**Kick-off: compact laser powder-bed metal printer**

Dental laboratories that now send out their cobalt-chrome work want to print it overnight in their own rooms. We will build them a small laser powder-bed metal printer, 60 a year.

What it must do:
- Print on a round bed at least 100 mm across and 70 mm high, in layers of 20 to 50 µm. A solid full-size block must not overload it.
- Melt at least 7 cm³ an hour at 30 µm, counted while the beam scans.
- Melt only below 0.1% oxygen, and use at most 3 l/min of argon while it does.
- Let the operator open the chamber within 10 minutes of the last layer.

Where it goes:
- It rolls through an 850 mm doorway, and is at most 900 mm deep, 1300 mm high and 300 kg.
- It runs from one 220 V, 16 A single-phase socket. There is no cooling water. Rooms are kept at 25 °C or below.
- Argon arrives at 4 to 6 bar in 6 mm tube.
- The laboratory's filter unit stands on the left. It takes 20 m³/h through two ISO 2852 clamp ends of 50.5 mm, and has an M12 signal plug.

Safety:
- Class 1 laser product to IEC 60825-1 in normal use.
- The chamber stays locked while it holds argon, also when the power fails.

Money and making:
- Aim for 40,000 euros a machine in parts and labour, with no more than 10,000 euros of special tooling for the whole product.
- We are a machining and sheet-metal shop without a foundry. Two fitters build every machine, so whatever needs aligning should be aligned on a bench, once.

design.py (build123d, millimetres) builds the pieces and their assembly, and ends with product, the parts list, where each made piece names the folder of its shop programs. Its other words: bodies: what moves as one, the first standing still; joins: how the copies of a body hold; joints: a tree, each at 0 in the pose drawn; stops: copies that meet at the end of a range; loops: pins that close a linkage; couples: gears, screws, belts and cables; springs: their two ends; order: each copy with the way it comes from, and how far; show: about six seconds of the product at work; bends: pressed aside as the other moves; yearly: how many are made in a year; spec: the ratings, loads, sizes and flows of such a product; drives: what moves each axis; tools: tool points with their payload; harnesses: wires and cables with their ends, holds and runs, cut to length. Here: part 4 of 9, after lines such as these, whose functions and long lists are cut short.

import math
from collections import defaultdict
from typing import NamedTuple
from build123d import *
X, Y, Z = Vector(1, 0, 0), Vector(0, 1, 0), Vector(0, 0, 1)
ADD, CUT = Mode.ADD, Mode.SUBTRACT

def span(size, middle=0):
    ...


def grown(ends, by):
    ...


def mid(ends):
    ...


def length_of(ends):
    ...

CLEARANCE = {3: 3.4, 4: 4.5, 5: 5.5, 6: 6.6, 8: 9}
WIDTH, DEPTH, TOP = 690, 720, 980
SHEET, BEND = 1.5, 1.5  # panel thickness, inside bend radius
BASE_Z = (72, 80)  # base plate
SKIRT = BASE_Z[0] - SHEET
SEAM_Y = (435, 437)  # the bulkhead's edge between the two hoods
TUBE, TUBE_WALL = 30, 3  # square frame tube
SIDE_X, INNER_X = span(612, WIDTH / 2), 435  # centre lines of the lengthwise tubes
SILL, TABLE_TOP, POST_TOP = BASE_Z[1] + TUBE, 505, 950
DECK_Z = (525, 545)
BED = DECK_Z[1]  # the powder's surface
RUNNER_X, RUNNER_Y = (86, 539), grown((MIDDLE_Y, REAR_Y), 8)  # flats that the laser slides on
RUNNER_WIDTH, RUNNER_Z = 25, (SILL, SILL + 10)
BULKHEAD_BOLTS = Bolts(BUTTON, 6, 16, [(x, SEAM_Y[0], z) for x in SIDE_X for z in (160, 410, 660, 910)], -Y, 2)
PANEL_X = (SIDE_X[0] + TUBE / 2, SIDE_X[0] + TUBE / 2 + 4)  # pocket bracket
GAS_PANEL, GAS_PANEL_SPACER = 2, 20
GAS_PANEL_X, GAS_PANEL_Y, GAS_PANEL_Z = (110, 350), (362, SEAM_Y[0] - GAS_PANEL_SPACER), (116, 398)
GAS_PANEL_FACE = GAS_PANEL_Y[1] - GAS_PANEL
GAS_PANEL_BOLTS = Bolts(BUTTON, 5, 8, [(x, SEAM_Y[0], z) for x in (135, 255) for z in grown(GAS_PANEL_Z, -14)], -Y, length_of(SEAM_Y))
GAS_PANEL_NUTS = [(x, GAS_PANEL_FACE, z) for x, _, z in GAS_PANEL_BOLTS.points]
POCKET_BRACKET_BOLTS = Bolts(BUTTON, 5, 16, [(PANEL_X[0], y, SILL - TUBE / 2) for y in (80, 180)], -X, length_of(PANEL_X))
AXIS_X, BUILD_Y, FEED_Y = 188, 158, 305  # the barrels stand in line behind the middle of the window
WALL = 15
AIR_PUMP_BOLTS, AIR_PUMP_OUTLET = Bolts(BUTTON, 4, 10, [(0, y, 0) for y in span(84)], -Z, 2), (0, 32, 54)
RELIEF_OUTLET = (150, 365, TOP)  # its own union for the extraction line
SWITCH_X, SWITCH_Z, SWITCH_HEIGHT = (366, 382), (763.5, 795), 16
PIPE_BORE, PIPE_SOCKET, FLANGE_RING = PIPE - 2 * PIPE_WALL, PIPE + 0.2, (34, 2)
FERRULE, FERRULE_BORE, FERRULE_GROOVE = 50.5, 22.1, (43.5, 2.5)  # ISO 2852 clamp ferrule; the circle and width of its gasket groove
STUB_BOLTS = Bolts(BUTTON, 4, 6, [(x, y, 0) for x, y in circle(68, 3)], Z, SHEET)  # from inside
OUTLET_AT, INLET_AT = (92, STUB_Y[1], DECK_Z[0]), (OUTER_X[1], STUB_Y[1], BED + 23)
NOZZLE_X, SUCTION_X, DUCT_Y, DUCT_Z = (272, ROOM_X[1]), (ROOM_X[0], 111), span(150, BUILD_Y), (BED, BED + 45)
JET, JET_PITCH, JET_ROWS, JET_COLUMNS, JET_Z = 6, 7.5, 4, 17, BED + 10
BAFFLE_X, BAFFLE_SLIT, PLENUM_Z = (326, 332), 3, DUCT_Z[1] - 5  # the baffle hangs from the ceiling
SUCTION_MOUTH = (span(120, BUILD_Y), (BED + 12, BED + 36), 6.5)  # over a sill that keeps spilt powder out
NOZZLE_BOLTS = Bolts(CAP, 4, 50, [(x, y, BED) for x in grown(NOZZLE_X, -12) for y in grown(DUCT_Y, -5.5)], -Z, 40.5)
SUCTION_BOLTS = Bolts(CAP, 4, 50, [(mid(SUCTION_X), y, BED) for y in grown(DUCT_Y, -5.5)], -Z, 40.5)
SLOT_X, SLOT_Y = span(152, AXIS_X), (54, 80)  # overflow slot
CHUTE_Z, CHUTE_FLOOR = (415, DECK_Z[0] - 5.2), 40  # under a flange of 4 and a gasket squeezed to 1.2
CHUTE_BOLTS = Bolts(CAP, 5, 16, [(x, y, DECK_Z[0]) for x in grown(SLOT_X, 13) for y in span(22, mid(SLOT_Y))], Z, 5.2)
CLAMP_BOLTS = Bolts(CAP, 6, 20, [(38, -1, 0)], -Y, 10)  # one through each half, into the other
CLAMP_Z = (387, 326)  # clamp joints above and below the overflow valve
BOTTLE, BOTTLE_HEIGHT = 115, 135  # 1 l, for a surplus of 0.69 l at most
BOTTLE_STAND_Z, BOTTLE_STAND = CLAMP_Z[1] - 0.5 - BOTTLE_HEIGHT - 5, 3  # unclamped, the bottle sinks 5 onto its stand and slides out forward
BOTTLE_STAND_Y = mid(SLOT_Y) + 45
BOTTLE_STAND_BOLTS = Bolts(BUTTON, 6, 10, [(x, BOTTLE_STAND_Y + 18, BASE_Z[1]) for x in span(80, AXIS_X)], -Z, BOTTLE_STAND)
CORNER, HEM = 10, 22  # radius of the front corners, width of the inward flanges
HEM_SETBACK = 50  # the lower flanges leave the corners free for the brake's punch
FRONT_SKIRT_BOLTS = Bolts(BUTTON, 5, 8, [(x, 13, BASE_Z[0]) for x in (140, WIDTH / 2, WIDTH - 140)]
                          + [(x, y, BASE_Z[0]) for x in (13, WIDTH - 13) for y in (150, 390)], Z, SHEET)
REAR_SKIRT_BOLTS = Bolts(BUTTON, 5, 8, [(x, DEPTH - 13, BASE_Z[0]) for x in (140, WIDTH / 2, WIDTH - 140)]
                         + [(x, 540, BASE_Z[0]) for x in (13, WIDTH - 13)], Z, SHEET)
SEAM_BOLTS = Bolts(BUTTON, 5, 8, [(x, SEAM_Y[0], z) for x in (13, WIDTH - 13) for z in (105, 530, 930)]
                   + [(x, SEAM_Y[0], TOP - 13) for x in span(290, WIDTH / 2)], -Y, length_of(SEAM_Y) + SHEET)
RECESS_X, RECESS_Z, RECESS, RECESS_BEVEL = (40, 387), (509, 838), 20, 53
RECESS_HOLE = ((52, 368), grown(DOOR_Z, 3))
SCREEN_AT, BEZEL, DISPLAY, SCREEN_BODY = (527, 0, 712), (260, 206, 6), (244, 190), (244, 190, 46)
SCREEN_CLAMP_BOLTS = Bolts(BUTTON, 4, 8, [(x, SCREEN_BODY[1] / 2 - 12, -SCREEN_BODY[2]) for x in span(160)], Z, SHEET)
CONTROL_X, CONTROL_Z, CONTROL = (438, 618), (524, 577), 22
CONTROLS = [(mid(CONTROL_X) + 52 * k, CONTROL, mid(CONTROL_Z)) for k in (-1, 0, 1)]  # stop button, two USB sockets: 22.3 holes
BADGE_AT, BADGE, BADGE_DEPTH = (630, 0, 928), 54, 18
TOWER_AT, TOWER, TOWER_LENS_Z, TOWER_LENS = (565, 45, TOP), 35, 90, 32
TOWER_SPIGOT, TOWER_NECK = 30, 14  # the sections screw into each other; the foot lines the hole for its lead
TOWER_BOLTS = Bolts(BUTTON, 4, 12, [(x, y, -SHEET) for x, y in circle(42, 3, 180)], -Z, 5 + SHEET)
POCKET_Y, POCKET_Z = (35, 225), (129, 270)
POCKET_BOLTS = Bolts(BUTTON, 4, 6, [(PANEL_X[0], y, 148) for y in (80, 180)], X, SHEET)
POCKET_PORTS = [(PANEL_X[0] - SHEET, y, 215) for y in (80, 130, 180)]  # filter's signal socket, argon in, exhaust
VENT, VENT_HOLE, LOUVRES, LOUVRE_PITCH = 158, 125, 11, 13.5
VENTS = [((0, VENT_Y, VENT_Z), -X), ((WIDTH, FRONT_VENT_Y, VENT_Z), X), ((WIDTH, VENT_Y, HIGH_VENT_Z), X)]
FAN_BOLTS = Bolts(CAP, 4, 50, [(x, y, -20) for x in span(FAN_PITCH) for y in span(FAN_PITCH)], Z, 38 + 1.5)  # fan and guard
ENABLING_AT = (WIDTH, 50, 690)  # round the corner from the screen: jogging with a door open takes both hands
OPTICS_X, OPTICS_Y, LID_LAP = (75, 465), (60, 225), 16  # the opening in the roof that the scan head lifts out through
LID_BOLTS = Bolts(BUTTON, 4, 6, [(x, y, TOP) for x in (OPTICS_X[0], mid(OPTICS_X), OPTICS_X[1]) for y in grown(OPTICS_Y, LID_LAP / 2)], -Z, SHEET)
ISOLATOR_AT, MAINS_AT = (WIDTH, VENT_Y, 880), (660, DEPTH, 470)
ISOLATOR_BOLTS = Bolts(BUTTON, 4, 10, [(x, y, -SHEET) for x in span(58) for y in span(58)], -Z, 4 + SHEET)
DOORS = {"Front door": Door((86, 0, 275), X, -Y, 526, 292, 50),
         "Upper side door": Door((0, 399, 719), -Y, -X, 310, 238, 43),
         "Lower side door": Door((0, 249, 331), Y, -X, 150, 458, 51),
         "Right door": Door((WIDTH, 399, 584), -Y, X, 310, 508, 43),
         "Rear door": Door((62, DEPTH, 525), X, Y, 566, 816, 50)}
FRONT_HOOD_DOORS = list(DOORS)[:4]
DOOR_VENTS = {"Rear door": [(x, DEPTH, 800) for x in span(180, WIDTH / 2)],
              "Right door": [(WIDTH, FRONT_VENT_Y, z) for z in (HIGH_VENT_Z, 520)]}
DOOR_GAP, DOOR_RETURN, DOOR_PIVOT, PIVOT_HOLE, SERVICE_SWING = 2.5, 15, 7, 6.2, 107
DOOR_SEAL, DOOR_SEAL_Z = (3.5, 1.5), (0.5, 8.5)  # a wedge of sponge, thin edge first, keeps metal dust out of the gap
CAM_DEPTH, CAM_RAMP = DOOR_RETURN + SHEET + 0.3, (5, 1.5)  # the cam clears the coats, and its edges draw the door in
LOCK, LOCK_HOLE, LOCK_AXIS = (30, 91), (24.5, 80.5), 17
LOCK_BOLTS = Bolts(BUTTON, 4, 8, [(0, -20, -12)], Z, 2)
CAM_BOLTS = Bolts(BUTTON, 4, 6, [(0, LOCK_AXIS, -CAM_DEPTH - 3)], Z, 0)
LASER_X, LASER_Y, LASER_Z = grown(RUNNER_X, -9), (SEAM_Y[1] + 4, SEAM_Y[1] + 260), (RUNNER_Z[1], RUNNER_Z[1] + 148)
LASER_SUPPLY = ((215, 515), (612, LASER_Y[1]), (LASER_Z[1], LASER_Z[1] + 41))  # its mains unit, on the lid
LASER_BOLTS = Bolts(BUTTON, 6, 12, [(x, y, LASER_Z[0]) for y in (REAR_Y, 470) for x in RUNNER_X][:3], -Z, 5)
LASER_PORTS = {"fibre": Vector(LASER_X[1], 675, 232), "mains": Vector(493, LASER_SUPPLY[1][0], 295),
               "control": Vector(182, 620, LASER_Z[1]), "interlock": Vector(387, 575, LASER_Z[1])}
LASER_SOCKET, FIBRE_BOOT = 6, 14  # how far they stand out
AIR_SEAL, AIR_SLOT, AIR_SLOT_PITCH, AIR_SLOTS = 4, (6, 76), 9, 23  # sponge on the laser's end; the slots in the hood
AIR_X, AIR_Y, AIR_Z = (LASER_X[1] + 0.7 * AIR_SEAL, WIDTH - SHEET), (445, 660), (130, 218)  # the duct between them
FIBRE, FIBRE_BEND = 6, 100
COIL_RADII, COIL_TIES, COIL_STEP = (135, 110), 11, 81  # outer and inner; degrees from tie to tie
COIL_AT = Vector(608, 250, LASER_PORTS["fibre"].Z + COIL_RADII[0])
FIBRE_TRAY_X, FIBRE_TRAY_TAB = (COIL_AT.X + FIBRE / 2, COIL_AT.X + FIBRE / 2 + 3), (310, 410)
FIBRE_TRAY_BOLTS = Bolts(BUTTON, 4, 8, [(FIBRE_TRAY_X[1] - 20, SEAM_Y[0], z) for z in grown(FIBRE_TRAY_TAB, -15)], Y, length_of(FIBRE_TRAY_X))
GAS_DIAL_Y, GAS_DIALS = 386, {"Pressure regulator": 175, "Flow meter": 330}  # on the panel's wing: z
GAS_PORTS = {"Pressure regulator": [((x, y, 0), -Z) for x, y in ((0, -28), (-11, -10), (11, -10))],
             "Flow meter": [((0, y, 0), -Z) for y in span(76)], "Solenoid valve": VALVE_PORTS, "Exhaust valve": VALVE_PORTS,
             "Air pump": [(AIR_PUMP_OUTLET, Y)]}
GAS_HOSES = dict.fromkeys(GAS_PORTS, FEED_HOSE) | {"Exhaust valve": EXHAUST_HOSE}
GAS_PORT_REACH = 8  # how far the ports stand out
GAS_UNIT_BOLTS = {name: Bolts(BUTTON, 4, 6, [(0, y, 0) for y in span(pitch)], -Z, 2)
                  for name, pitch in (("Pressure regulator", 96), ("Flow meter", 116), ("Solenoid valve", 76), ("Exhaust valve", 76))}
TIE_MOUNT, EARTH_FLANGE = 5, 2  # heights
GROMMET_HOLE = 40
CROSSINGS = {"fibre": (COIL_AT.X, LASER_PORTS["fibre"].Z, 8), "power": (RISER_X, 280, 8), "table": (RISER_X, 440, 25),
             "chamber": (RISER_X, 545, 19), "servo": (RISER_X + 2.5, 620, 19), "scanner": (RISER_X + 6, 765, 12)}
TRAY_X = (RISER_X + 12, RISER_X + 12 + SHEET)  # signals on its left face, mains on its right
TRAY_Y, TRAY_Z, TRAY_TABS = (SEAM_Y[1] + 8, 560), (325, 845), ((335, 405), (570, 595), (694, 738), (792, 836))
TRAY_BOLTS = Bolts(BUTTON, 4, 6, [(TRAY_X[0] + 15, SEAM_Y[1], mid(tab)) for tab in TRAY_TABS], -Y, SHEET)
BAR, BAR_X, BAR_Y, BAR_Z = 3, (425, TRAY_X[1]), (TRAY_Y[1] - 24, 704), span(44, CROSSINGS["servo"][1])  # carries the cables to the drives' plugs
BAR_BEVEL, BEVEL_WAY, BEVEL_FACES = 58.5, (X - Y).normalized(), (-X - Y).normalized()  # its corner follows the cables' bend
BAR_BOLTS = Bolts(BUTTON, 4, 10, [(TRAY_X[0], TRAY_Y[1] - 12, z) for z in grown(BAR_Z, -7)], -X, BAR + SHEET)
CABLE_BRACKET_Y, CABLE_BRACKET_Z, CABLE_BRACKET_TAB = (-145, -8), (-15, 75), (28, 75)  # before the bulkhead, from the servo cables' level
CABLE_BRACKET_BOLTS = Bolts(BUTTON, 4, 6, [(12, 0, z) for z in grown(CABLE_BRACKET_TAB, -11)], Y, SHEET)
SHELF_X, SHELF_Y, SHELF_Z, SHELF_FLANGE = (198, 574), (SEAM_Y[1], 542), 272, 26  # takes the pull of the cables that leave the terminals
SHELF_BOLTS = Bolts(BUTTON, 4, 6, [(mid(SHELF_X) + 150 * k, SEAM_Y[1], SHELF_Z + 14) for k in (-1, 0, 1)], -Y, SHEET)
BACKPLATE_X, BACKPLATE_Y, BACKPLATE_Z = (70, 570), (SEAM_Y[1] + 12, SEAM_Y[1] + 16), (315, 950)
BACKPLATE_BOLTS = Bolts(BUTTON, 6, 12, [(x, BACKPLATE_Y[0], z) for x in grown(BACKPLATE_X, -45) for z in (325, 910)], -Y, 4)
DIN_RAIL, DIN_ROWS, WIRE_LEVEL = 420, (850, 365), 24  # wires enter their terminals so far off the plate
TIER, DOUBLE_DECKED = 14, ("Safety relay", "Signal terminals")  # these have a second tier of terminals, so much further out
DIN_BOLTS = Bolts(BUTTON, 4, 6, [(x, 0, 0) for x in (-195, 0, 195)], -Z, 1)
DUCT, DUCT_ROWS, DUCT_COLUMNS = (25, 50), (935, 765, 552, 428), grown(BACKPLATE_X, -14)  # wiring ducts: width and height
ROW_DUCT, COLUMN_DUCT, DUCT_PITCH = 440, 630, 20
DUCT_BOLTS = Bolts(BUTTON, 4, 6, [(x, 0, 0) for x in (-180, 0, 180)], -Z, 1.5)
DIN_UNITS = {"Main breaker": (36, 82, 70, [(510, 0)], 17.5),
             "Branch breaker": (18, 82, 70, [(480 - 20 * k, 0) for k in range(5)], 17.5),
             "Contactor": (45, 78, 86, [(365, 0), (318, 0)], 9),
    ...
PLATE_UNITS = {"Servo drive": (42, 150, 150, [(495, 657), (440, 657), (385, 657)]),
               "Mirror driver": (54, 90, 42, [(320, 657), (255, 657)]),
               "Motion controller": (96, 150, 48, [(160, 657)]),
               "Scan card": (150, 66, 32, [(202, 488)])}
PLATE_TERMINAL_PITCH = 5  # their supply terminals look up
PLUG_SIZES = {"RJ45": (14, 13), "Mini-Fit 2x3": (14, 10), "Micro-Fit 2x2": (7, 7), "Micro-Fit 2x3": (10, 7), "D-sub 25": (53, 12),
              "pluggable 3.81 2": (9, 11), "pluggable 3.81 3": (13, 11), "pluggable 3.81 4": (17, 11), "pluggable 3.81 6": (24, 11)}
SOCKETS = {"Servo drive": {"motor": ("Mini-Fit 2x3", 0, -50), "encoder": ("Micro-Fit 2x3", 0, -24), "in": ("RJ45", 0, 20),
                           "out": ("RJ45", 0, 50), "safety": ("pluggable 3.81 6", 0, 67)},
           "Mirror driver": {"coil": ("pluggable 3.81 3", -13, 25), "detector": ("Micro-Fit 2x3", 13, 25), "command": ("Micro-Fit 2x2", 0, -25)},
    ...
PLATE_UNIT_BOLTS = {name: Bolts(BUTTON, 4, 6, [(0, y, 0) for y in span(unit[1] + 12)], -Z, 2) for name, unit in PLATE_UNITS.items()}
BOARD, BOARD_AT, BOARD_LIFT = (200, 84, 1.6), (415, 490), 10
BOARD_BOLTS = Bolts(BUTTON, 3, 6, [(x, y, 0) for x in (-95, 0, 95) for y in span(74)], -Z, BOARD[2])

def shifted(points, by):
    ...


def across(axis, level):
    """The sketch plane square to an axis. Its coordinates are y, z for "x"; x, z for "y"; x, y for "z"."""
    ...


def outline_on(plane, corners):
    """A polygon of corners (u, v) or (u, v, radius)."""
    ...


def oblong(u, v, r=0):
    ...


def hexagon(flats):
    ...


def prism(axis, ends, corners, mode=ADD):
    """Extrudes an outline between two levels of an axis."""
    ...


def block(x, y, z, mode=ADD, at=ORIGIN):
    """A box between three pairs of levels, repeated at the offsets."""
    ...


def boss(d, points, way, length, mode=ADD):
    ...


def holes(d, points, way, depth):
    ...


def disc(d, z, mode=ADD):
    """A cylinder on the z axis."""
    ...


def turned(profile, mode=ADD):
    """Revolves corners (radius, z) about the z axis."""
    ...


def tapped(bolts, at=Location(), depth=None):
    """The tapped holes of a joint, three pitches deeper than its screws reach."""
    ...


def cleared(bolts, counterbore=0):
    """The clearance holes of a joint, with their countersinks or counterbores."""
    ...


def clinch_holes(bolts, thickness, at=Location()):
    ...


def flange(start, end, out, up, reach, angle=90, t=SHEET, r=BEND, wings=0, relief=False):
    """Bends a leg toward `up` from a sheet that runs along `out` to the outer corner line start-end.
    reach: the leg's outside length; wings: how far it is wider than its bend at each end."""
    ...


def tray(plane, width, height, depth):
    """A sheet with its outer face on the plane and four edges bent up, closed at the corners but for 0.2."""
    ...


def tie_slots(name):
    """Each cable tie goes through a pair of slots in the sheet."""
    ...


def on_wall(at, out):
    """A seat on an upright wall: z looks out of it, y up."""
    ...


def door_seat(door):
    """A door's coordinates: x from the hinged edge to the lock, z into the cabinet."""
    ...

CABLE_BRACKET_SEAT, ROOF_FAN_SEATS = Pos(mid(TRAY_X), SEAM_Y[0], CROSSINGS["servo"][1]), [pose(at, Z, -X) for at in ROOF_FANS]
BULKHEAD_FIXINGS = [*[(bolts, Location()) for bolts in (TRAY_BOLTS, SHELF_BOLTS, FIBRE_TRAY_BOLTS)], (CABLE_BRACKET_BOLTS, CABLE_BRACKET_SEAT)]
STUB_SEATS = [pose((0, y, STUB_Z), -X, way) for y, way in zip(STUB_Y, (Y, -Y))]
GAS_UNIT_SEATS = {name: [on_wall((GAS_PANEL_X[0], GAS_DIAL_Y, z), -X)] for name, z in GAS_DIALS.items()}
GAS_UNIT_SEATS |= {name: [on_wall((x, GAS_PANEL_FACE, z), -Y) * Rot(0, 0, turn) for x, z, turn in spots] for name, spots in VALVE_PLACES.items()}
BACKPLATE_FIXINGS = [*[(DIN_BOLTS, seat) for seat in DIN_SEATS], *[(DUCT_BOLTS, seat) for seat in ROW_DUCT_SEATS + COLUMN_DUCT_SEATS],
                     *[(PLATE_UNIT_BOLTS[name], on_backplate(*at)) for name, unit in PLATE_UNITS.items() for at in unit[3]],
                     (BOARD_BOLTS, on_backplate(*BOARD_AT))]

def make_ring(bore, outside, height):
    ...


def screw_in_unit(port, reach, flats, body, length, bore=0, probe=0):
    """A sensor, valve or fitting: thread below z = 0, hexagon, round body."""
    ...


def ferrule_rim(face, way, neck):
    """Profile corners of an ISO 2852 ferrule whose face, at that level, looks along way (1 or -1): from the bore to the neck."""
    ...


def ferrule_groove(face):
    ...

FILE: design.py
def make_inlet_nozzle():
    """Two plenums, closed below by the deck: the gas passes under the baffle between them, and leaves through rows of holes."""
    (front, wall), width = NOZZLE_X, grown(DUCT_Y, -11)
    jets = [(front, BUILD_Y + JET_PITCH * (k - JET_COLUMNS // 2), JET_Z + JET_PITCH * row) for k in range(JET_COLUMNS) for row in range(JET_ROWS)]
    with BuildPart() as part:
        block(NOZZLE_X, DUCT_Y, DUCT_Z)
        prism("z", (BED, BED + BAFFLE_SLIT), oblong((front + 6, wall - 6), width, 8.5), CUT)
        for ends in ((front + 6, BAFFLE_X[0]), (BAFFLE_X[1], wall - 6)):
            prism("z", (BED, PLENUM_Z), oblong(ends, width, 8.5), CUT)
        holes(PIPE_BORE, [INLET_AT], -X, WALL + 7)
        holes(JET, jets, X, 15)
        cleared(NOZZLE_BOLTS, 5)
    return part.part

def make_suction_hood():
    wall, mouth = SUCTION_X
    with BuildPart() as part:
        block(SUCTION_X, DUCT_Y, DUCT_Z)
        prism("z", (BED, PLENUM_Z), oblong((wall + 5, mouth - 4), grown(DUCT_Y, -11), 8.5), CUT)
        prism("x", (mid(SUCTION_X), mouth), oblong(*SUCTION_MOUTH), CUT)
        cleared(SUCTION_BOLTS, 5)
    return part.part


# ================================================================ Overflow
def chute_rim(z):
    with BuildPart() as part:
        prism("z", z, oblong(grown(SLOT_X, 22), grown(SLOT_Y, 7), 4))
        prism("z", z, oblong(SLOT_X, SLOT_Y, 1), CUT)
        holes(CLEARANCE[CHUTE_BOLTS.d], [(x, y, z[0]) for x, y, _ in CHUTE_BOLTS.points], Z, length_of(z))
    return part.part


def make_chute_flange():
    return chute_rim((CHUTE_Z[1], CHUTE_Z[1] + 4))


def make_chute_gasket():
    return chute_rim((DECK_Z[0] - 1.5, DECK_Z[0]))


def make_chute_trough():
    low, high = CHUTE_Z
    slope = round(math.degrees(math.atan2(high - low, (length_of(SLOT_X) - CHUTE_FLOOR) / 2 + 3)))
    reach = (high - low - SHEET * math.cos(math.radians(slope))) / math.sin(math.radians(slope))
    with BuildPart() as part:
        block(span(CHUTE_FLOOR, AXIS_X), SLOT_Y, (low, low + SHEET))
        for x, out in zip(span(CHUTE_FLOOR, AXIS_X), (-X, X)):
            flange((x, SLOT_Y[0], low), (x, SLOT_Y[1], low), out, Z, reach, slope)
        holes(21, [(AXIS_X, mid(SLOT_Y), low)], Z, SHEET)
    return part.part


def make_chute_cheek():
    low, high = CHUTE_FLOOR / 2 + 2, length_of(SLOT_X) / 2 + 5
    with BuildPart() as part:
        prism("z", (0, SHEET), [(-low, 0), (low, 0), (high, length_of(CHUTE_Z)), (-high, length_of(CHUTE_Z))])
    return part.part


def make_chute_ferrule():
    height = CHUTE_Z[0] - CLAMP_Z[0] - 0.5
    with BuildPart() as part:
        turned([*ferrule_rim(0, -1, 25.4), (12.7, height), (FERRULE_BORE / 2, height)])
        ferrule_groove(0)
    return part.part


def make_clamp_gasket():
    with BuildPart() as part:
        turned(oblong((FERRULE_BORE / 2 + 0.3, FERRULE / 2), span(1.3)))
        Torus(FERRULE_GROOVE[0] / 2, 1.4)
    return part.part


def clamp_groove():
    r, lip = FERRULE / 2, 3.35 + 5 * math.tan(math.radians(20))
    turned([(0, -8), (r - 5, -8), (r - 5, -lip), (r, -3.35), (r + 1, -3), (r + 1, 3), (r, 3.35), (r - 5, lip), (r - 5, 8), (0, 8)], CUT)


def make_ferrule_clamp_half():
    with BuildPart() as part:
        disc(62, span(15))
        block(span(92), span(18), span(15))
        block(span(92), (-31, 1), span(15), CUT)
        clamp_groove()
        cleared(CLAMP_BOLTS)
        tapped(CLAMP_BOLTS, Rot(0, 0, 180))
    return part.part


def make_overflow_valve():
    face = (CLAMP_Z[0] - CLAMP_Z[1] - 1) / 2
    with BuildPart() as part:
        turned([*ferrule_rim(face, 1, 25.4), (12.7, 11), (30, 11), (30, -11), (12.7, -11), *ferrule_rim(-face, -1, 25.4)[::-1]])
        ferrule_groove(face)
        ferrule_groove(-face)
        boss(18, [(25, 0, 0)], X, 30)
        holes(6.1, [(-16, 0, 0)], X, 71)
    return part.part


def make_overflow_valve_lever():
    with BuildPart() as part:
        boss(FERRULE_BORE - 0.3, [(0, -1, 0)], Y, 2)
        boss(6, [(-15, 0, 0)], X, 75)
        prism("x", (55.1, 63), oblong(span(16), (-60, 9), 6))
    return part.part


def make_bottle_clamp():
    """Hinged at +x; at -x a swing bolt with a wing nut, which faces the front. Drawn shut, as one"""
    with BuildPart() as part:
        disc(62, span(15))
        boss(14, [(35, 0, -7.5)], Z, 15)  # knuckle
        block((-48, 0), span(18), span(15))
        block((-48, 31), span(2), span(15), CUT)
        clamp_groove()
        boss(6, [(-40, 9, 0)], -Y, 18)
        boss(12, [(-40, -9, 0)], -Y, 14)
        prism("x", span(4, -40), [(-14, -5), (-22, -16, 3), (-33, -14, 3), (-23, 0), (-33, 14, 3), (-22, 16, 3), (-14, 5)])
    return part.part


def make_powder_bottle():
    r, floor = BOTTLE / 2, -BOTTLE_HEIGHT
    with BuildPart() as part:
        turned([*ferrule_rim(0, 1, 25.4), (12.7, -18), (r, -38, 6), (r, floor, 6), (0, floor), (0, floor + SHEET), (r - SHEET, floor + SHEET, 4.5),
                (r - SHEET, -39, 4.5), (FERRULE_BORE / 2, -19)])
        ferrule_groove(0)
    return part.part


def make_bottle_stand():
    """A shelf over the return pipe, with a lip at each side; its leg stands behind the pipe."""
    t, top, back, leg = BOTTLE_STAND, BOTTLE_STAND_Z, BOTTLE_STAND_Y, span(104, AXIS_X)
    width, lips = span(BOTTLE + 3 + 2 * t, AXIS_X), (mid(SLOT_Y) - 45, mid(SLOT_Y) + 15)
    with BuildPart() as part:
        block(width, lips, (top - t, top))
        block(leg, (lips[1], back), (top - t, top))
        for x, out in zip(width, (-X, X)):
            flange(*[(x, y, top - t) for y in lips], out, Z, 24, t=t, r=t)
        flange(*[(x, back, top) for x in leg], Y, -Z, top - BASE_Z[1], t=t, r=t)
        flange(*[(x, back - t, BASE_Z[1]) for x in leg], -Z, Y, 34, t=t, r=t)
        cleared(BOTTLE_STAND_BOLTS)
    return part.part


# ================================================================ Hoods
def wall_opening(seat, width, height):
    with Locations(seat):
        Box(width, height, 2 * SHEET + 1, mode=CUT)


def door_opening(name):
    door = DOORS[name]
    wall_opening(door_seat(door) * Pos(door.width / 2, 0), door.width + 2 * DOOR_GAP, door.height + 2 * DOOR_GAP)


def hood_walls(face, seam, radius):
    """A wall across the machine at y = face, two sides bent from it to the seam, and their flanges below and at the seam."""
    back = Y if seam > face else -Y
    block((0, WIDTH), (face, face + back.Y * SHEET), (SKIRT, TOP))
    for x, inward in ((0, X), (WIDTH, -X)):
        flange((x, face, SKIRT), (x, face, TOP), -inward, back, abs(seam - face), r=radius - SHEET)
        flange((x, face + back.Y * HEM_SETBACK, SKIRT), (x, seam - back.Y * 8, SKIRT), -Z, inward, HEM, relief=True)
        flange((x, seam, BASE_Z[1] + 4), (x, seam, TOP - 6), back, inward, HEM, relief=True)
    flange((HEM_SETBACK, face, SKIRT), (WIDTH - HEM_SETBACK, face, SKIRT), -Z, back, HEM, relief=True)


def make_front_hood():
    with BuildPart() as part:
        hood_walls(0, SEAM_Y[0], CORNER)
        block(RECESS_X, (0, SHEET), RECESS_Z, CUT)
        block(CONTROL_X, (0, SHEET), CONTROL_Z, CUT)
        block((0, SHEET), POCKET_Y, POCKET_Z, CUT)
        wall_opening(on_wall(SCREEN_AT, -Y), SCREEN_BODY[0] + 1, SCREEN_BODY[1] + 1)
        wall_opening(on_wall(*VENTS[1]), VENT_HOLE, VENT_HOLE)
        for name in FRONT_HOOD_DOORS:
            door_opening(name)
        holes(BADGE, [BADGE_AT], Y, SHEET)
        holes(22.3, [ENABLING_AT], -X, SHEET)
        holes(53, [seat.position for seat in STUB_SEATS], X, SHEET)
        holes(CLEARANCE[4], [(seat * Pos(p)).position for seat in STUB_SEATS for p in STUB_BOLTS.points], X, SHEET)
        clinch_holes(SEAM_BOLTS, SHEET)
        cleared(FRONT_SKIRT_BOLTS)
    return part.part


def make_rear_hood():
    isolator = on_wall(ISOLATOR_AT, X)
    with BuildPart() as part:
        hood_walls(DEPTH, SEAM_Y[1], SHEET + BEND)
        door_opening("Rear door")
        for vent in (VENTS[0], VENTS[2]):
            wall_opening(on_wall(*vent), VENT_HOLE, VENT_HOLE)
        wall_opening(isolator, 46, 46)
        holes(CLEARANCE[4], [(isolator * Pos(p)).position for p in ISOLATOR_BOLTS.points], X, SHEET)
        holes(16.2, [MAINS_AT], -Y, SHEET)
        with BuildSketch(across("x", AIR_X[1])):
            with Locations((mid(AIR_Y), mid(AIR_Z))), GridLocations(AIR_SLOT_PITCH, 0, AIR_SLOTS, 1):
                SlotOverall(AIR_SLOT[1], AIR_SLOT[0], rotation=90)
        extrude(amount=SHEET, mode=CUT)
        cleared(SEAM_BOLTS)
        cleared(REAR_SKIRT_BOLTS)
    return part.part


def hood_roof(face, seam, radius):
    """Lies flush between a hood's walls, with a flange down at the seam."""
    back, (left, right) = Y if seam > face else -Y, grown((0, WIDTH), -SHEET)
    edge = face + back.Y * SHEET
    prism("z", (TOP - SHEET, TOP), [(left, edge, radius - SHEET), (right, edge, radius - SHEET), (right, seam), (left, seam)])
    flange((HEM + 2, seam, TOP), (WIDTH - HEM - 2, seam, TOP), back, -Z, HEM, relief=True)


def make_front_roof():
    with BuildPart() as part:
        hood_roof(0, SEAM_Y[0], CORNER)
        clinch_holes(SEAM_BOLTS, SHEET)
        prism("z", (TOP - SHEET, TOP), oblong(OPTICS_X, OPTICS_Y, 8), CUT)
        clinch_holes(LID_BOLTS, SHEET)
        for seat in ROOF_FAN_SEATS:
            wall_opening(seat, VENT_HOLE, VENT_HOLE)
        holes(16.2, [RELIEF_OUTLET], -Z, SHEET)
        holes(TOWER_NECK, [TOWER_AT], -Z, SHEET)
        holes(CLEARANCE[4], shifted(TOWER_BOLTS.points, Vector(TOWER_AT)), Z, SHEET)
    return part.part


def make_rear_roof():
    with BuildPart() as part:
        hood_roof(DEPTH, SEAM_Y[1], SHEET + BEND)
        cleared(SEAM_BOLTS)
    return part.part


def make_optics_lid():
    with BuildPart() as part:
        prism("z", (TOP, TOP + SHEET), oblong(grown(OPTICS_X, LID_LAP), grown(OPTICS_Y, LID_LAP), 8))
        cleared(LID_BOLTS)
    return part.part


def make_air_duct_half():
    """About the duct's middle; two are welded together."""
    x, y, (floor, _) = (span(length_of(ends)) for ends in (AIR_X, AIR_Y, AIR_Z))
    with BuildPart() as part:
        block(x, y, (floor, floor + SHEET))
        flange(*[(end, y[1], floor) for end in x], Y, Z, length_of(AIR_Z) - SHEET)
    return part.part


def make_air_duct_seal():
    x = (LASER_X[1], LASER_X[1] + AIR_SEAL)
    with BuildPart() as part:
        block(x, grown(AIR_Y, 4), grown(AIR_Z, 4))
        block(x, grown(AIR_Y, -6), grown(AIR_Z, -6), CUT)
    return part.part


def make_door_recess():
    """A tray behind the front wall: square sides, bevelled top and bottom."""
    bevel, back, rise = math.radians(RECESS_BEVEL), RECESS + SHEET, RECESS - SHEET
    run, lap = rise / math.tan(bevel), SHEET * math.tan(bevel / 2)
    x, edge_z = grown(RECESS_X, -BEND), grown(RECESS_Z, lap - run)
    z = grown(edge_z, -2 * lap)
    with BuildPart() as part:
        block(x, (RECESS, back), z)
        for level, out in zip(edge_z, (-Z, Z)):
            flange((x[0], back, level), (x[1], back, level), out, -Y, rise / math.sin(bevel) + lap, RECESS_BEVEL, wings=BEND - 0.2)
        for side, out in zip(grown(RECESS_X, SHEET), (-X, X)):
            flange((side, back, z[0]), (side, back, z[1]), out, -Y, RECESS)
            prism("x", sorted((side, side - out.X * SHEET)), [(SHEET, RECESS_Z[0] - 2), (RECESS - BEND, z[0] - 4), (RECESS - BEND, z[1] + 4),
                                                              (SHEET, RECESS_Z[1] + 2)])
        block(RECESS_HOLE[0], (RECESS, back), RECESS_HOLE[1], CUT)
        block(grown(SWITCH_X, 1), (RECESS, back), grown(SWITCH_Z, 1), CUT)
    return part.part


def make_control_recess():
    with BuildPart() as part:
        tray(Plane(on_wall((mid(CONTROL_X), CONTROL + SHEET, mid(CONTROL_Z)), -Y)), length_of(CONTROL_X) + 2 * SHEET,
             length_of(CONTROL_Z) + 2 * SHEET, CONTROL)
        holes(22.3, CONTROLS, Y, SHEET)
    return part.part


def make_port_pocket():
    """Goes in through its opening from outside."""
    with BuildPart() as part:
        tray(Plane(on_wall((PANEL_X[0], mid(POCKET_Y), mid(POCKET_Z)), -X)), length_of(POCKET_Y) - 1, length_of(POCKET_Z) - 1, PANEL_X[0] - 2.5)
        holes(16.2, POCKET_PORTS, X, SHEET)
        cleared(POCKET_BOLTS)
    return part.part


def make_pocket_bracket():
    with BuildPart() as part:
        prism("x", PANEL_X, oblong(span(130, mid(POCKET_Y)), (BASE_Z[1] + 6, 165), 4))
        cleared(POCKET_BRACKET_BOLTS)
        tapped(POCKET_BOLTS)
    return part.part


def make_bulkhead_union(hose):
    return screw_in_unit(16, 20, 19, 15, 15, bore=hose - 2)


def make_filter_socket():
    return screw_in_unit(16, 14, 19, 15, 14)


# ================================================================ Service doors
def service_door(name):
    door = DOORS[name]
    with BuildPart() as part:
        tray(Plane(origin=(door.width / 2, 0, 0)), door.width, door.height, DOOR_RETURN)
        block(span(LOCK_HOLE[0], door.width - door.lock), span(LOCK_HOLE[1]), (0, SHEET), CUT)
        for at in DOOR_VENTS.get(name, ()):
            wall_opening(door_seat(door).inverse() * on_wall(at, door.out), VENT_HOLE, VENT_HOLE)
        holes(PIVOT_HOLE, [(DOOR_PIVOT, -door.height / 2, DOOR_PIVOT)], Y, door.height)  # drilled in line after bending
    return part.part


def make_front_door():
    return service_door("Front door")


def make_upper_side_door():
    return service_door("Upper side door")


def make_lower_side_door():
    return service_door("Lower side door")


def make_right_door():
    return service_door("Right door")


def make_rear_door():
    return service_door("Rear door")


def make_door_seal(name):
    """Stuck round a door's returns, and notched for the pivot washers."""
    door = DOORS[name]
    u, v = (0, door.width), span(door.height)
    with BuildPart() as part:
        loft([outline_on(across("z", z), oblong(grown(u, t), grown(v, t))) for z, t in zip(DOOR_SEAL_Z, DOOR_SEAL)], ruled=True)
        prism("z", DOOR_SEAL_Z, oblong(u, v), CUT)
        block(span(11, DOOR_PIVOT), grown(v, max(DOOR_SEAL)), span(10.4, DOOR_PIVOT), CUT)
    return part.part


def make_pivot_block():
    """Welded inside the hood above and below a door; z is the hinge's axis, x looks into the cabinet."""
    with BuildPart() as part:
        block((SHEET - DOOR_PIVOT, SHEET - DOOR_PIVOT + 12), span(25), (0, 10))
        disc(5, (0, 10), CUT)
    return part.part


def make_door_strike():
    """A Z of sheet: the door closes on its tongue and the lock's cam turns behind it. x = 0 is the door's locked edge."""
    web, (low, high) = DOOR_GAP + 2, span(80)
    with BuildPart() as part:
        block((web, web + SHEET), (low, high), (SHEET, DOOR_RETURN + SHEET))
        flange((web, low, SHEET), (web, high, SHEET), -Z, X, 16)
        flange((web + SHEET, low, DOOR_RETURN + SHEET), (web + SHEET, high, DOOR_RETURN + SHEET), Z, -X, 26)
    return part.part


def make_lock_body():
    with BuildPart() as part:
        prism("z", (0, 3), oblong(span(LOCK[0]), span(LOCK[1]), 1.5))
        chamfer(part.faces().sort_by(Axis.Z)[-1].edges(), 1)
        block(span(LOCK_HOLE[0] - 0.5), span(LOCK_HOLE[1] - 0.5), (-12, 0))
        holes(10.1, [(0, LOCK_AXIS, 3)], -Z, 15)
        tapped(LOCK_BOLTS, depth=8)
    return part.part


def make_lock_handle():
    cam = -CAM_DEPTH
    with BuildPart() as part:
        prism("z", (3.05, 5), oblong(span(20), (-31, 26), 1.5))
        prism("x", span(13), [(-30, 5), (-30, 9), (-28, 9), (-17, 5)])  # finger lift
        holes(8, [(0, 0, 5)], -Z, 1)  # key cylinder
        boss(5.5, [(0, 0, 4)], Z, 1)
        block(span(1), span(4), (4, 5), CUT)
        boss(10, [(0, LOCK_AXIS, 3.05)], -Z, 3.05 - cam)
        boss(14, [(0, LOCK_AXIS, cam)], Z, -12.05 - cam)
        block(span(6), span(6, LOCK_AXIS), (cam - 3, cam))
        tapped(CAM_BOLTS)
    return part.part


def make_lock_cam():
    with BuildPart() as part:
        prism("z", (-3, 0), [(-9, -9, 8), (42, -9, 4), (42, 9, 4), (-9, 9, 8)])
        block(span(6), span(6), (-3, 0), CUT)
        for side in (1, -1):
            prism("x", (12, 42), [(side * 9, 0), (side * (9 - CAM_RAMP[0]), 0), (side * 9, -CAM_RAMP[1])], CUT)
    return part.part


def make_lock_strap():
    with BuildPart() as part:
        prism("y", span(24, -20),
              [(-15, -SHEET), (-15, -14, 3), (15, -14, 3), (15, -SHEET), (13, -SHEET), (13, -12, 1), (-13, -12, 1), (-13, -SHEET)])
        cleared(LOCK_BOLTS)
    return part.part


# ================================================================ Controls, lamps and vents
def make_panel_computer():
    with BuildPart() as part:
        prism("z", (0, BEZEL[2]), oblong(span(BEZEL[0]), span(BEZEL[1]), 2))
        chamfer(part.faces().sort_by(Axis.Z)[-1].edges(), 0.8)
        prism("z", (BEZEL[2] - 2, BEZEL[2]), oblong(span(DISPLAY[0] + 2.2), span(DISPLAY[1] + 2.2), 5.1), CUT)
        block(span(SCREEN_BODY[0]), span(SCREEN_BODY[1]), (-SCREEN_BODY[2], 0))
        block(span(4), span(120), (-SCREEN_BODY[2], 6 - SCREEN_BODY[2]), CUT, at=[(10 * k, 0, 0) for k in range(-9, 10)])  # cooling ribs
        for turn in (0, 180):
            tapped(SCREEN_CLAMP_BOLTS, Rot(0, 0, turn))
    return part.part


def make_touch_screen():
    with BuildPart() as part:
        prism("z", (BEZEL[2] - 2, BEZEL[2]), oblong(span(DISPLAY[0]), span(DISPLAY[1]), 4))
    return part.part


def make_screen_clamp():
    """Screwed to the computer's back, its edge bears on the inside of the hood."""
    back, edge, (left, right) = -SCREEN_BODY[2] - SHEET, SCREEN_BODY[1] / 2 + 5, span(190)
    with BuildPart() as part:
        block((left, right), (edge - 26, edge), (back, back + SHEET))
        flange((left, edge, back), (right, edge, back), Y, Z, SCREEN_BODY[2])
        cleared(SCREEN_CLAMP_BOLTS)
    return part.part


def make_stop_switch():
    with BuildPart() as part:
        turned([(0, -42), (10.5, -42), (10.5, -14), (11, -14), (11, 0), (14.5, 0), (14.5, 9), (13, 11), (7.05, 11), (7.05, 5), (8.05, 5),
                (8.05, -2), (0, -2)])
    return part.part


def make_stop_button():
    with BuildPart() as part:
        turned([(0, 2), (8, 2), (8, 5), (7, 5), (7, 15), (15, 15), (22, 18), (22, 27, 3), (15, 28.5), (0, 28.5)])
        with BuildSketch(Plane.XY.offset(27.9)):  # the three arrows of the twist release
            for start in (-35, 85, 205):
                SlotArc(Edge.make_circle(14, start_angle=start, end_angle=start + 70), 1.6)
        extrude(amount=1, mode=CUT)
    return part.part


def make_enabling_switch():
    """Its button lies under a rubber boot."""
    with BuildPart() as part:
        turned([(0, -30), (10.5, -30), (10.5, -14), (11, -14), (11, 0), (14.5, 0), (14.5, 3), (11, 3), (10, 8, 2), (0, 8)])
    return part.part


def make_usb_socket():
    with BuildPart() as part:
        turned([(0, -28), (11, -28), (11, 0), (13.5, 0), (13.5, 1.5), (12.5, 2.5), (0, 2.5)])
        block(span(13), span(5.5), (-8, 2.5), CUT)  # USB-A mouth
        block(span(11), (0, 1.8), (-8, 1))
    return part.part


def make_badge_sleeve():
    """The well behind the round opening; z = 0 is the hood's outer face."""
    r, seat = BADGE / 2, -BADGE_DEPTH
    with BuildPart() as part:
        turned([(r, -SHEET), (r + 12, -SHEET), (r + 12, -SHEET - 3), (r + 5, -SHEET - 3), (r + 5, seat - 14), (r + 2, seat - 14),
                (r + 2, seat), (r, seat)])
    return part.part


def make_badge_disc():
    return make_ring(0, BADGE + 3.8, 3)


def make_badge_lamp():
    return make_ring(0, BADGE + 3.8, 10)


def make_tower_base():
    r, neck, stem = TOWER / 2, TOWER_NECK / 2 - 0.3, 7.5
    with BuildPart() as part:
        turned([(4, -5), (neck, -5, 1), (neck, 0), (27, 0), (27, 5, 1), (11, 5), (stem, 7), (stem, 19), (13.5, 19, 1.5), (13.5, 46, 1.5),
                (stem, 46), (stem, 57), (r, 57, 2.5), (r, TOWER_LENS_Z), (0, TOWER_LENS_Z), (0, 60), (4, 60)])
        disc(TOWER_SPIGOT, (TOWER_LENS_Z - 7, TOWER_LENS_Z), CUT)
        cleared(TOWER_BOLTS)
    return part.part


def make_tower_lens():
    with BuildPart() as part:
        disc(TOWER, (0, TOWER_LENS))
        disc(TOWER_SPIGOT, (-5, 0))
        disc(TOWER_SPIGOT, (TOWER_LENS - 7, TOWER_LENS), CUT)
    return part.part


def make_tower_cap():
    with BuildPart() as part:
        turned([(0, 0), (TOWER / 2, 0), (TOWER / 2 - 0.5, 7, 3), (0, 7)])
        disc(TOWER_SPIGOT, (-5, 0))
    return part.part


def make_vent_grille():
    top, half = VENT / 2, VENT_HOLE / 2 - 0.2
    with BuildPart() as part:
        prism("z", (0, 11), oblong(span(VENT), span(VENT), 3))
        chamfer(part.faces().sort_by(Axis.Z)[-1].edges(), 2)
        block(span(VENT - 14), (3 - top, top - 8), (2, 11), CUT)
        for k in range(LOUVRES):
            tip = 4 - top + LOUVRE_PITCH * k
            prism("x", span(VENT - 8), [(tip - 2.5, 15, 0.6), (tip + 1.5, 15), (tip + 14, 4), (tip + 10, 4)])
        prism("x", span(VENT - 8), [(top - 8, 15, 0.6), (top - 4, 15), (top - 1, 9), (top - 6, 9)])  # drip edge
        block(span(2 * half), span(2 * half), (-20, 0))
        block(span(2 * half - 4), span(2 * half - 4), (-10, 2), CUT)
        disc(114, (-20, -10), CUT)
        for side in (1, -1):  # catches behind the panel
            prism("x", span(30), [(side * half, -SHEET - 0.05), (side * (half + 0.8), -SHEET - 0.05), (side * half, -7)])
        tapped(FAN_BOLTS, depth=10)
    return part.part


def make_fan_frame():
    with BuildPart() as part:
        prism("z", (-58, -20), oblong(span(119), span(119), 6))
        disc(114, (-58, -20), CUT)
        disc(48, (-58, -54))
        block(span(116), span(5), (-58, -55))
        block(span(5), span(116), (-58, -55))
        turned([(0, -54), (4, -54), (4, -48), (18, -48), (18, -30), (0, -30)])  # stator
        cleared(FAN_BOLTS)
    return part.part


def make_finger_guard():
    z = (-20 - FAN_BOLTS.grip, -58)
    with BuildPart() as part:
        prism("z", z, oblong(span(119), span(119), 6))
        for radius in range(18, 58, 7):
            turned(oblong((radius, radius + 4.5), z), CUT)
        block(span(118), span(3), z)
        block(span(3), span(118), z)
        cleared(FAN_BOLTS)
    return part.part


def make_fan_impeller():
    with BuildPart() as part:
        disc(48, (-52, -24))
        with Locations((0, 0, -38)), PolarLocations(37, 7):
            Box(34, 28, 1.5, rotation=(40, 0, 0))
        turned([(0, -52), (4.05, -52), (4.05, -48.05), (18.05, -48.05), (18.05, -29.95), (0, -29.95)], CUT)
    return part.part


def make_isolator():
    with BuildPart() as part:
        prism("z", (0, 4), oblong(span(70), span(70), 5))
        block(span(45), span(45), (-55, 0))
        turned([(0, -12.05), (7.05, -12.05), (7.05, -5.95), (4.05, -5.95), (4.05, 4), (0, 4)], CUT)
        cleared(ISOLATOR_BOLTS)
    return part.part


def make_isolator_knob():
    with BuildPart() as part:
        turned([(0, -12), (7, -12), (7, -6), (4, -6), (4, 4.1), (24, 4.1), (23, 10), (0, 10)])
        prism("z", (10, 26), oblong(span(12), span(46), 4))
        holes(7, [(-6, 13, 18)], X, 12)  # for a padlock
    return part.part


# ================================================================ Laser, gas panel and electrics
def make_bulkhead():
    """Shuts the electrics off from the powder. The hoods' flanges clamp its rim, and a bead of sealant closes its foot."""
    with BuildPart() as part:
        block(grown((0, WIDTH), -3), SEAM_Y, (BASE_Z[1] + 1, TOP - 3))
        for width, top, places in ((TUBE, SILL, SIDE_X), (RUNNER_WIDTH, RUNNER_Z[1], RUNNER_X)):
            block(span(width + 2), SEAM_Y, (BASE_Z[1], top + 1), CUT, at=[(x, 0, 0) for x in places])
        holes(GROMMET_HOLE, [(x, SEAM_Y[0], z) for x, z, _ in CROSSINGS.values()], Y, 2)
        holes(CLEARANCE[5], SEAM_BOLTS.points, Y, 2)
        holes(6.6, [(x, SEAM_Y[0], z) for x, _, z in BACKPLATE_BOLTS.points], Y, 2)
        cleared(BULKHEAD_BOLTS)
        cleared(GAS_PANEL_BOLTS)
        for bolts, seat in BULKHEAD_FIXINGS:
            clinch_holes(bolts, length_of(SEAM_Y), seat)
    return part.part


def make_cable_tray():
    """Stands on four tabs between the grommets."""
    with BuildPart() as part:
        prism("x", TRAY_X, oblong(TRAY_Y, TRAY_Z, 6))
        for tab in TRAY_TABS:
            block(TRAY_X, (SEAM_Y[1], TRAY_Y[0]), tab)
            flange(*[(TRAY_X[0], SEAM_Y[1], end) for end in tab], -Y, X, 24)
        tie_slots("Cable tray")
        cleared(TRAY_BOLTS)
        cleared(BAR_BOLTS)
    return part.part


def make_cable_bar():
    side, back = BAR_X[1] + BAR, BAR_Y[1] + BAR
    first, second = side - BAR_BEVEL, back - BAR_BEVEL
    with BuildPart() as part:
        prism("y", (BAR_Y[1], back), [(BAR_X[0], BAR_Z[0], 6), (first, BAR_Z[0]), (first, BAR_Z[1]), (BAR_X[0], BAR_Z[1], 6)])
        flange(*[(first, back, z) for z in BAR_Z], X, -Y, BAR_BEVEL * math.sqrt(2), 45, t=BAR, r=BAR)
        flange(*[(side, second, z) for z in BAR_Z], BEVEL_WAY, BEVEL_FACES, second - BAR_Y[0], 45, t=BAR, r=BAR)
        tie_slots("Cable bar")
        cleared(BAR_BOLTS)
    return part.part


def make_cable_shelf():
    (left, right), (wall, edge), under = SHELF_X, SHELF_Y, SHELF_Z - SHEET
    with BuildPart() as part:
        prism("z", (under, SHELF_Z), [(left, wall), (right, wall), (right, edge, 6), (left, edge, 6)])
        flange(*[(x, wall, under) for x in SHELF_X], -Y, Z, SHELF_FLANGE)
        tie_slots("Cable shelf")
        cleared(SHELF_BOLTS)
    return part.part


def make_cable_bracket():
    (front, back), (low, high) = CABLE_BRACKET_Y, CABLE_BRACKET_Z
    with BuildPart() as part:
        prism("x", span(SHEET), [(front, low, 6), (back, low, 6), (back, CABLE_BRACKET_TAB[0]), (0, CABLE_BRACKET_TAB[0]), (0, high), (front, high, 6)])
        flange(*[(-SHEET / 2, 0, z) for z in CABLE_BRACKET_TAB], Y, X, 20)
        tie_slots("Cable bracket")
        cleared(CABLE_BRACKET_BOLTS)
    return part.part


def make_fibre_tray():
    t, centre = length_of(FIBRE_TRAY_X), [COIL_AT + X * (FIBRE / 2)]
    with BuildPart() as part:
        boss(2 * (COIL_RADII[0] + 12), centre, X, t)
        block(FIBRE_TRAY_X, (COIL_AT.Y, SEAM_Y[0]), FIBRE_TRAY_TAB)
        holes(2 * (COIL_RADII[1] - 14), centre, X, t)
        flange(*[(FIBRE_TRAY_X[1], SEAM_Y[0], z) for z in FIBRE_TRAY_TAB], Y, -X, 30, t=t, r=t)
        tie_slots("Fibre tray")
        cleared(FIBRE_TRAY_BOLTS)
    return part.part


def make_grommet(bore):
    r, wall = GROMMET_HOLE / 2, length_of(SEAM_Y)
    with BuildPart() as part:
        turned([(bore / 2, -2), (r + 3, -2), (r + 3, 0), (r, 0), (r, wall), (r + 3, wall), (r + 3, wall + 2), (bore / 2, wall + 2)])
    return part.part


def make_spacer(d, flats, height, stud):
    """A hexagon pillar, tapped above, with a stud below z = 0."""
    with BuildPart() as part:
        prism("z", (0, height), hexagon(flats))
        disc(d, (-stud, 0))
        disc(d, (3, height), CUT)
    return part.part

def make_fibre_laser():
    slots = [(0, mid(AIR_Y) + 12 * k, 0) for k in range(-8, 9)]
    with BuildPart() as part:
        block(LASER_X, LASER_Y, LASER_Z)
        block(grown(RUNNER_X, 9), LASER_Y, (LASER_Z[0], LASER_Z[0] + LASER_BOLTS.grip))
        block(*LASER_SUPPLY)
        for x, z in zip(LASER_X, (grown(LASER_Z, -18), grown(AIR_Z, -8))):  # air in, air out
            block(span(4, x), span(9), z, CUT, at=slots)
        boss(20, [LASER_PORTS["fibre"]], X, FIBRE_BOOT)
        block(span(30), (-LASER_SOCKET, 0), span(24), at=[LASER_PORTS["mains"]])  # C14 inlet
        for port, plug in (("control", "D-sub 25"), ("interlock", "pluggable 3.81 4")):
            block(*(span(size + 3) for size in PLUG_SIZES[plug]), (0, LASER_SOCKET), at=[LASER_PORTS[port]])
        cleared(LASER_BOLTS)
    return part.part


def make_gas_panel():
    (left, right), (low, high), back = GAS_PANEL_X, GAS_PANEL_Z, GAS_PANEL_Y[1]
    with BuildPart() as part:
        prism("y", (GAS_PANEL_FACE, back), [(left, low), (right, low, 4), (right, high, 4), (left, high)])
        flange(*[(left, back, z) for z in GAS_PANEL_Z], -X, -Y, length_of(GAS_PANEL_Y), t=GAS_PANEL, r=GAS_PANEL)
        holes(CLEARANCE[GAS_PANEL_BOLTS.d], GAS_PANEL_NUTS, Y, GAS_PANEL)
        for name, seats in GAS_UNIT_SEATS.items():
            for seat in seats:
                clinch_holes(GAS_UNIT_BOLTS[name], GAS_PANEL, seat)
        for name in GAS_DIALS:
            holes(GAS_HOSES[name] + 7, [(GAS_UNIT_SEATS[name][0] * Pos(at)).position for at, _ in GAS_PORTS[name]], X, GAS_PANEL)
    return part.part


def mounting_strap(bolts, width):
    """The flat foot of a unit, with a screw at each end."""
    block(span(width), grown((bolts.points[0][1], bolts.points[1][1]), 6), (0, bolts.grip))
    cleared(bolts)


def gas_ports(name):
    for at, way in GAS_PORTS[name]:
        boss(GAS_HOSES[name] + 6, [at], way, GAS_PORT_REACH)
        holes(GAS_HOSES[name] - 2, [at], way, GAS_PORT_REACH)


def make_air_pump():
    with BuildPart() as part:
        mounting_strap(AIR_PUMP_BOLTS, 30)
        block(span(30), (2, AIR_PUMP_OUTLET[1]), (0, 62))  # crank case and head
        boss(28, [(0, 2, 18)], -Y, 36)  # motor
        boss(14, [(0, 2, AIR_PUMP_OUTLET[2])], -Y, 24)  # intake filter
        gas_ports("Air pump")
    return part.part


def make_pressure_regulator():
    with BuildPart() as part:
        mounting_strap(GAS_UNIT_BOLTS["Pressure regulator"], 30)
        block(span(40), (-38, 0), (0, 36))
        boss(28, [(0, 0, 19)], Y, 40)  # bonnet and knob
        boss(34, [(0, -19, 36)], Z, 10)  # gauge
        gas_ports("Pressure regulator")
    return part.part


def make_flow_meter():
    with BuildPart() as part:
        mounting_strap(GAS_UNIT_BOLTS["Flow meter"], 25)
        block(span(25), span(102), (0, 30))
        boss(14, [(0, -38, 30)], Z, 14)  # needle valve
        holes(8, [(0, -42, 16)], Y, 84)
        gas_ports("Flow meter")
    return part.part


def make_solenoid_valve(name):
    with BuildPart() as part:
        mounting_strap(GAS_UNIT_BOLTS[name], 22)
        block(span(36), (-30, -6), (0, 25))
        prism("y", (-6, 30), oblong(span(24), (2, 32), 4))  # coil
        gas_ports(name)
    return part.part


def make_backplate():
    with BuildPart() as part:
        prism("y", BACKPLATE_Y, oblong(BACKPLATE_X, BACKPLATE_Z, 4))
        cleared(BACKPLATE_BOLTS)
        for bolts, seat in BACKPLATE_FIXINGS:
            tapped(bolts, seat)
    return part.part


def make_din_rail():
    """Top-hat rail 35 x 7.5."""
    half = [(13.5, 0), (13.5, 6.5), (17.5, 6.5), (17.5, 7.5), (12.5, 7.5), (12.5, 1)]
    with BuildPart() as part:
        prism("x", span(DIN_RAIL), half + [(-y, z) for y, z in half[::-1]])
        cleared(DIN_BOLTS)
    return part.part


def make_duct(length, mouths=()):
    """mouths: where fingers are broken out for another duct."""
    (width, height), fingers = DUCT, int(length / DUCT_PITCH / 2) - 1
    with BuildPart() as part:
        block(span(length), span(width), (0, height))
        block(span(length), span(width - 3), (1.5, height), CUT)
        block(span(length), span(1), (height - 4, height - 2), CUT, at=[(0, y, 0) for y in span(width)])
        block(span(DUCT_PITCH / 2), span(width), (6, height), CUT, at=[(DUCT_PITCH * k, 0, 0) for k in range(-fingers, fingers + 1)])
        for x in mouths:
            block(span(30, x), span(width), (6, height), CUT)
        cleared(DUCT_BOLTS)
    return part.part


def make_column_duct():
    return make_duct(COLUMN_DUCT, [z - mid(BACKPLATE_Z) for z in DUCT_ROWS])


def make_duct_lid(length):
    w, h = DUCT[0] / 2, DUCT[1]
    half = [(w + 1.2, h + 1.2), (w + 1.2, h - 3.9), (w, h - 3.9), (w - 0.45, h - 2.05), (w + 0.05, h - 2.05), (w + 0.05, h)]
    with BuildPart() as part:
        prism("x", span(length), half + [(-y, z) for y, z in half[::-1]])
    return part.part


def poles(width, pitch):
    """Places of the terminals across a unit."""
    count = int(width / pitch + 0.05)
    return [pitch * (k - (count - 1) / 2) for k in range(count)]


def make_din_unit(name):
    """Switchgear on its rail's seat: stepped housing, terminal mouths above and below, a clip behind each lip of the rail."""
    width, height, depth, _, pitch = DIN_UNITS[name]
    shoulder, levels = 7.5 + 0.7 * depth, (WIRE_LEVEL, WIRE_LEVEL + TIER) if name in DOUBLE_DECKED else (WIRE_LEVEL,)
    with BuildPart() as part:
        block(span(width), span(height), (7.5, shoulder))
        block(span(width), span(0.55 * height), (shoulder, 7.5 + depth))
        if "breaker" in name:
            block(span(width - 6), (0, 8), (7.5 + depth, 16 + depth))  # toggle
        for side in (1, -1):
            prism("x", span(width), [(side * y, z) for y, z in [(17.55, 7.5), (17.55, 6.45), (16.9, 6.45), (17.55, 4), (19, 4), (19, 7.5)]])
            holes(4, [(x, side * height / 2, z) for x in poles(width, pitch) for z in levels], Y * -side, 6)
    return part.part


def make_plate_unit(name):
    """A drive or controller on the backplate: case with cooling ribs, and sockets on its face."""
    width, height, depth, _ = PLATE_UNITS[name]
    with BuildPart() as part:
        mounting_strap(PLATE_UNIT_BOLTS[name], width)
        block(span(width), span(height), (2, depth))
        block(span(10, width / 2), span(height), span(4), CUT, at=[(0, 0, z) for z in range(10, int(0.7 * depth), 8)])
        holes(3.5, [(x, height / 2, WIRE_LEVEL) for x in poles(3 * PLATE_TERMINAL_PITCH, PLATE_TERMINAL_PITCH)], -Y, 6)
        for plug, x, y in SOCKETS[name].values():
            block(span(PLUG_SIZES[plug][0] + 3, x), span(PLUG_SIZES[plug][1] + 3, y), (depth, depth + 8))
    return part.part


def make_tie_mount():
    """The bundle lies along x on its bridge."""
    with BuildPart() as part:
        prism("z", (0, 1.5), oblong(span(19), span(19), 2))
        block(span(10), span(6), (0, TIE_MOUNT))
        block(span(5), span(6), (1.5, 3.5), CUT)
    return part.part


def make_earth_stud():
    with BuildPart() as part:
        disc(16, (0, EARTH_FLANGE))
        disc(6, (0, 14))
    return part.part


def make_interface_board():
    with BuildPart() as part:
        prism("z", (0, BOARD[2]), oblong(span(BOARD[0]), span(BOARD[1]), 2))
        holes(3.2, BOARD_BOLTS.points, Z, BOARD[2])
    return part.part


# ================================================================ What each piece is
WHITE, FRAME_GREY = "#f1f1ef paint", "#55595e paint"
ALU, DC01, S235, INOX, GALVANISED = "aluminium 6061-T6", "steel DC01", "mild steel S235", "stainless steel 304", "galvanised steel DX51D"
PIECES = {}


def made(material, finish, *names, **more):
    for name in names:
        PIECES[name] = {"folder": name.lower().replace(" ", "_"), "material": material, "finish": finish, **more}


def bought(name, what, finish=None, grams=None, **more):
    PIECES[name] = {"bought": what, **({"finish": finish} if finish else {}), **({"grams": grams} if grams else {}), **more}


def thread(d, pitch, z, male=True):
    """A thread on the piece's z axis."""
    return [{"male": male, "d": d, "pitch": pitch, "from": [0, 0, z[0]], "to": [0, 0, z[1]]}]
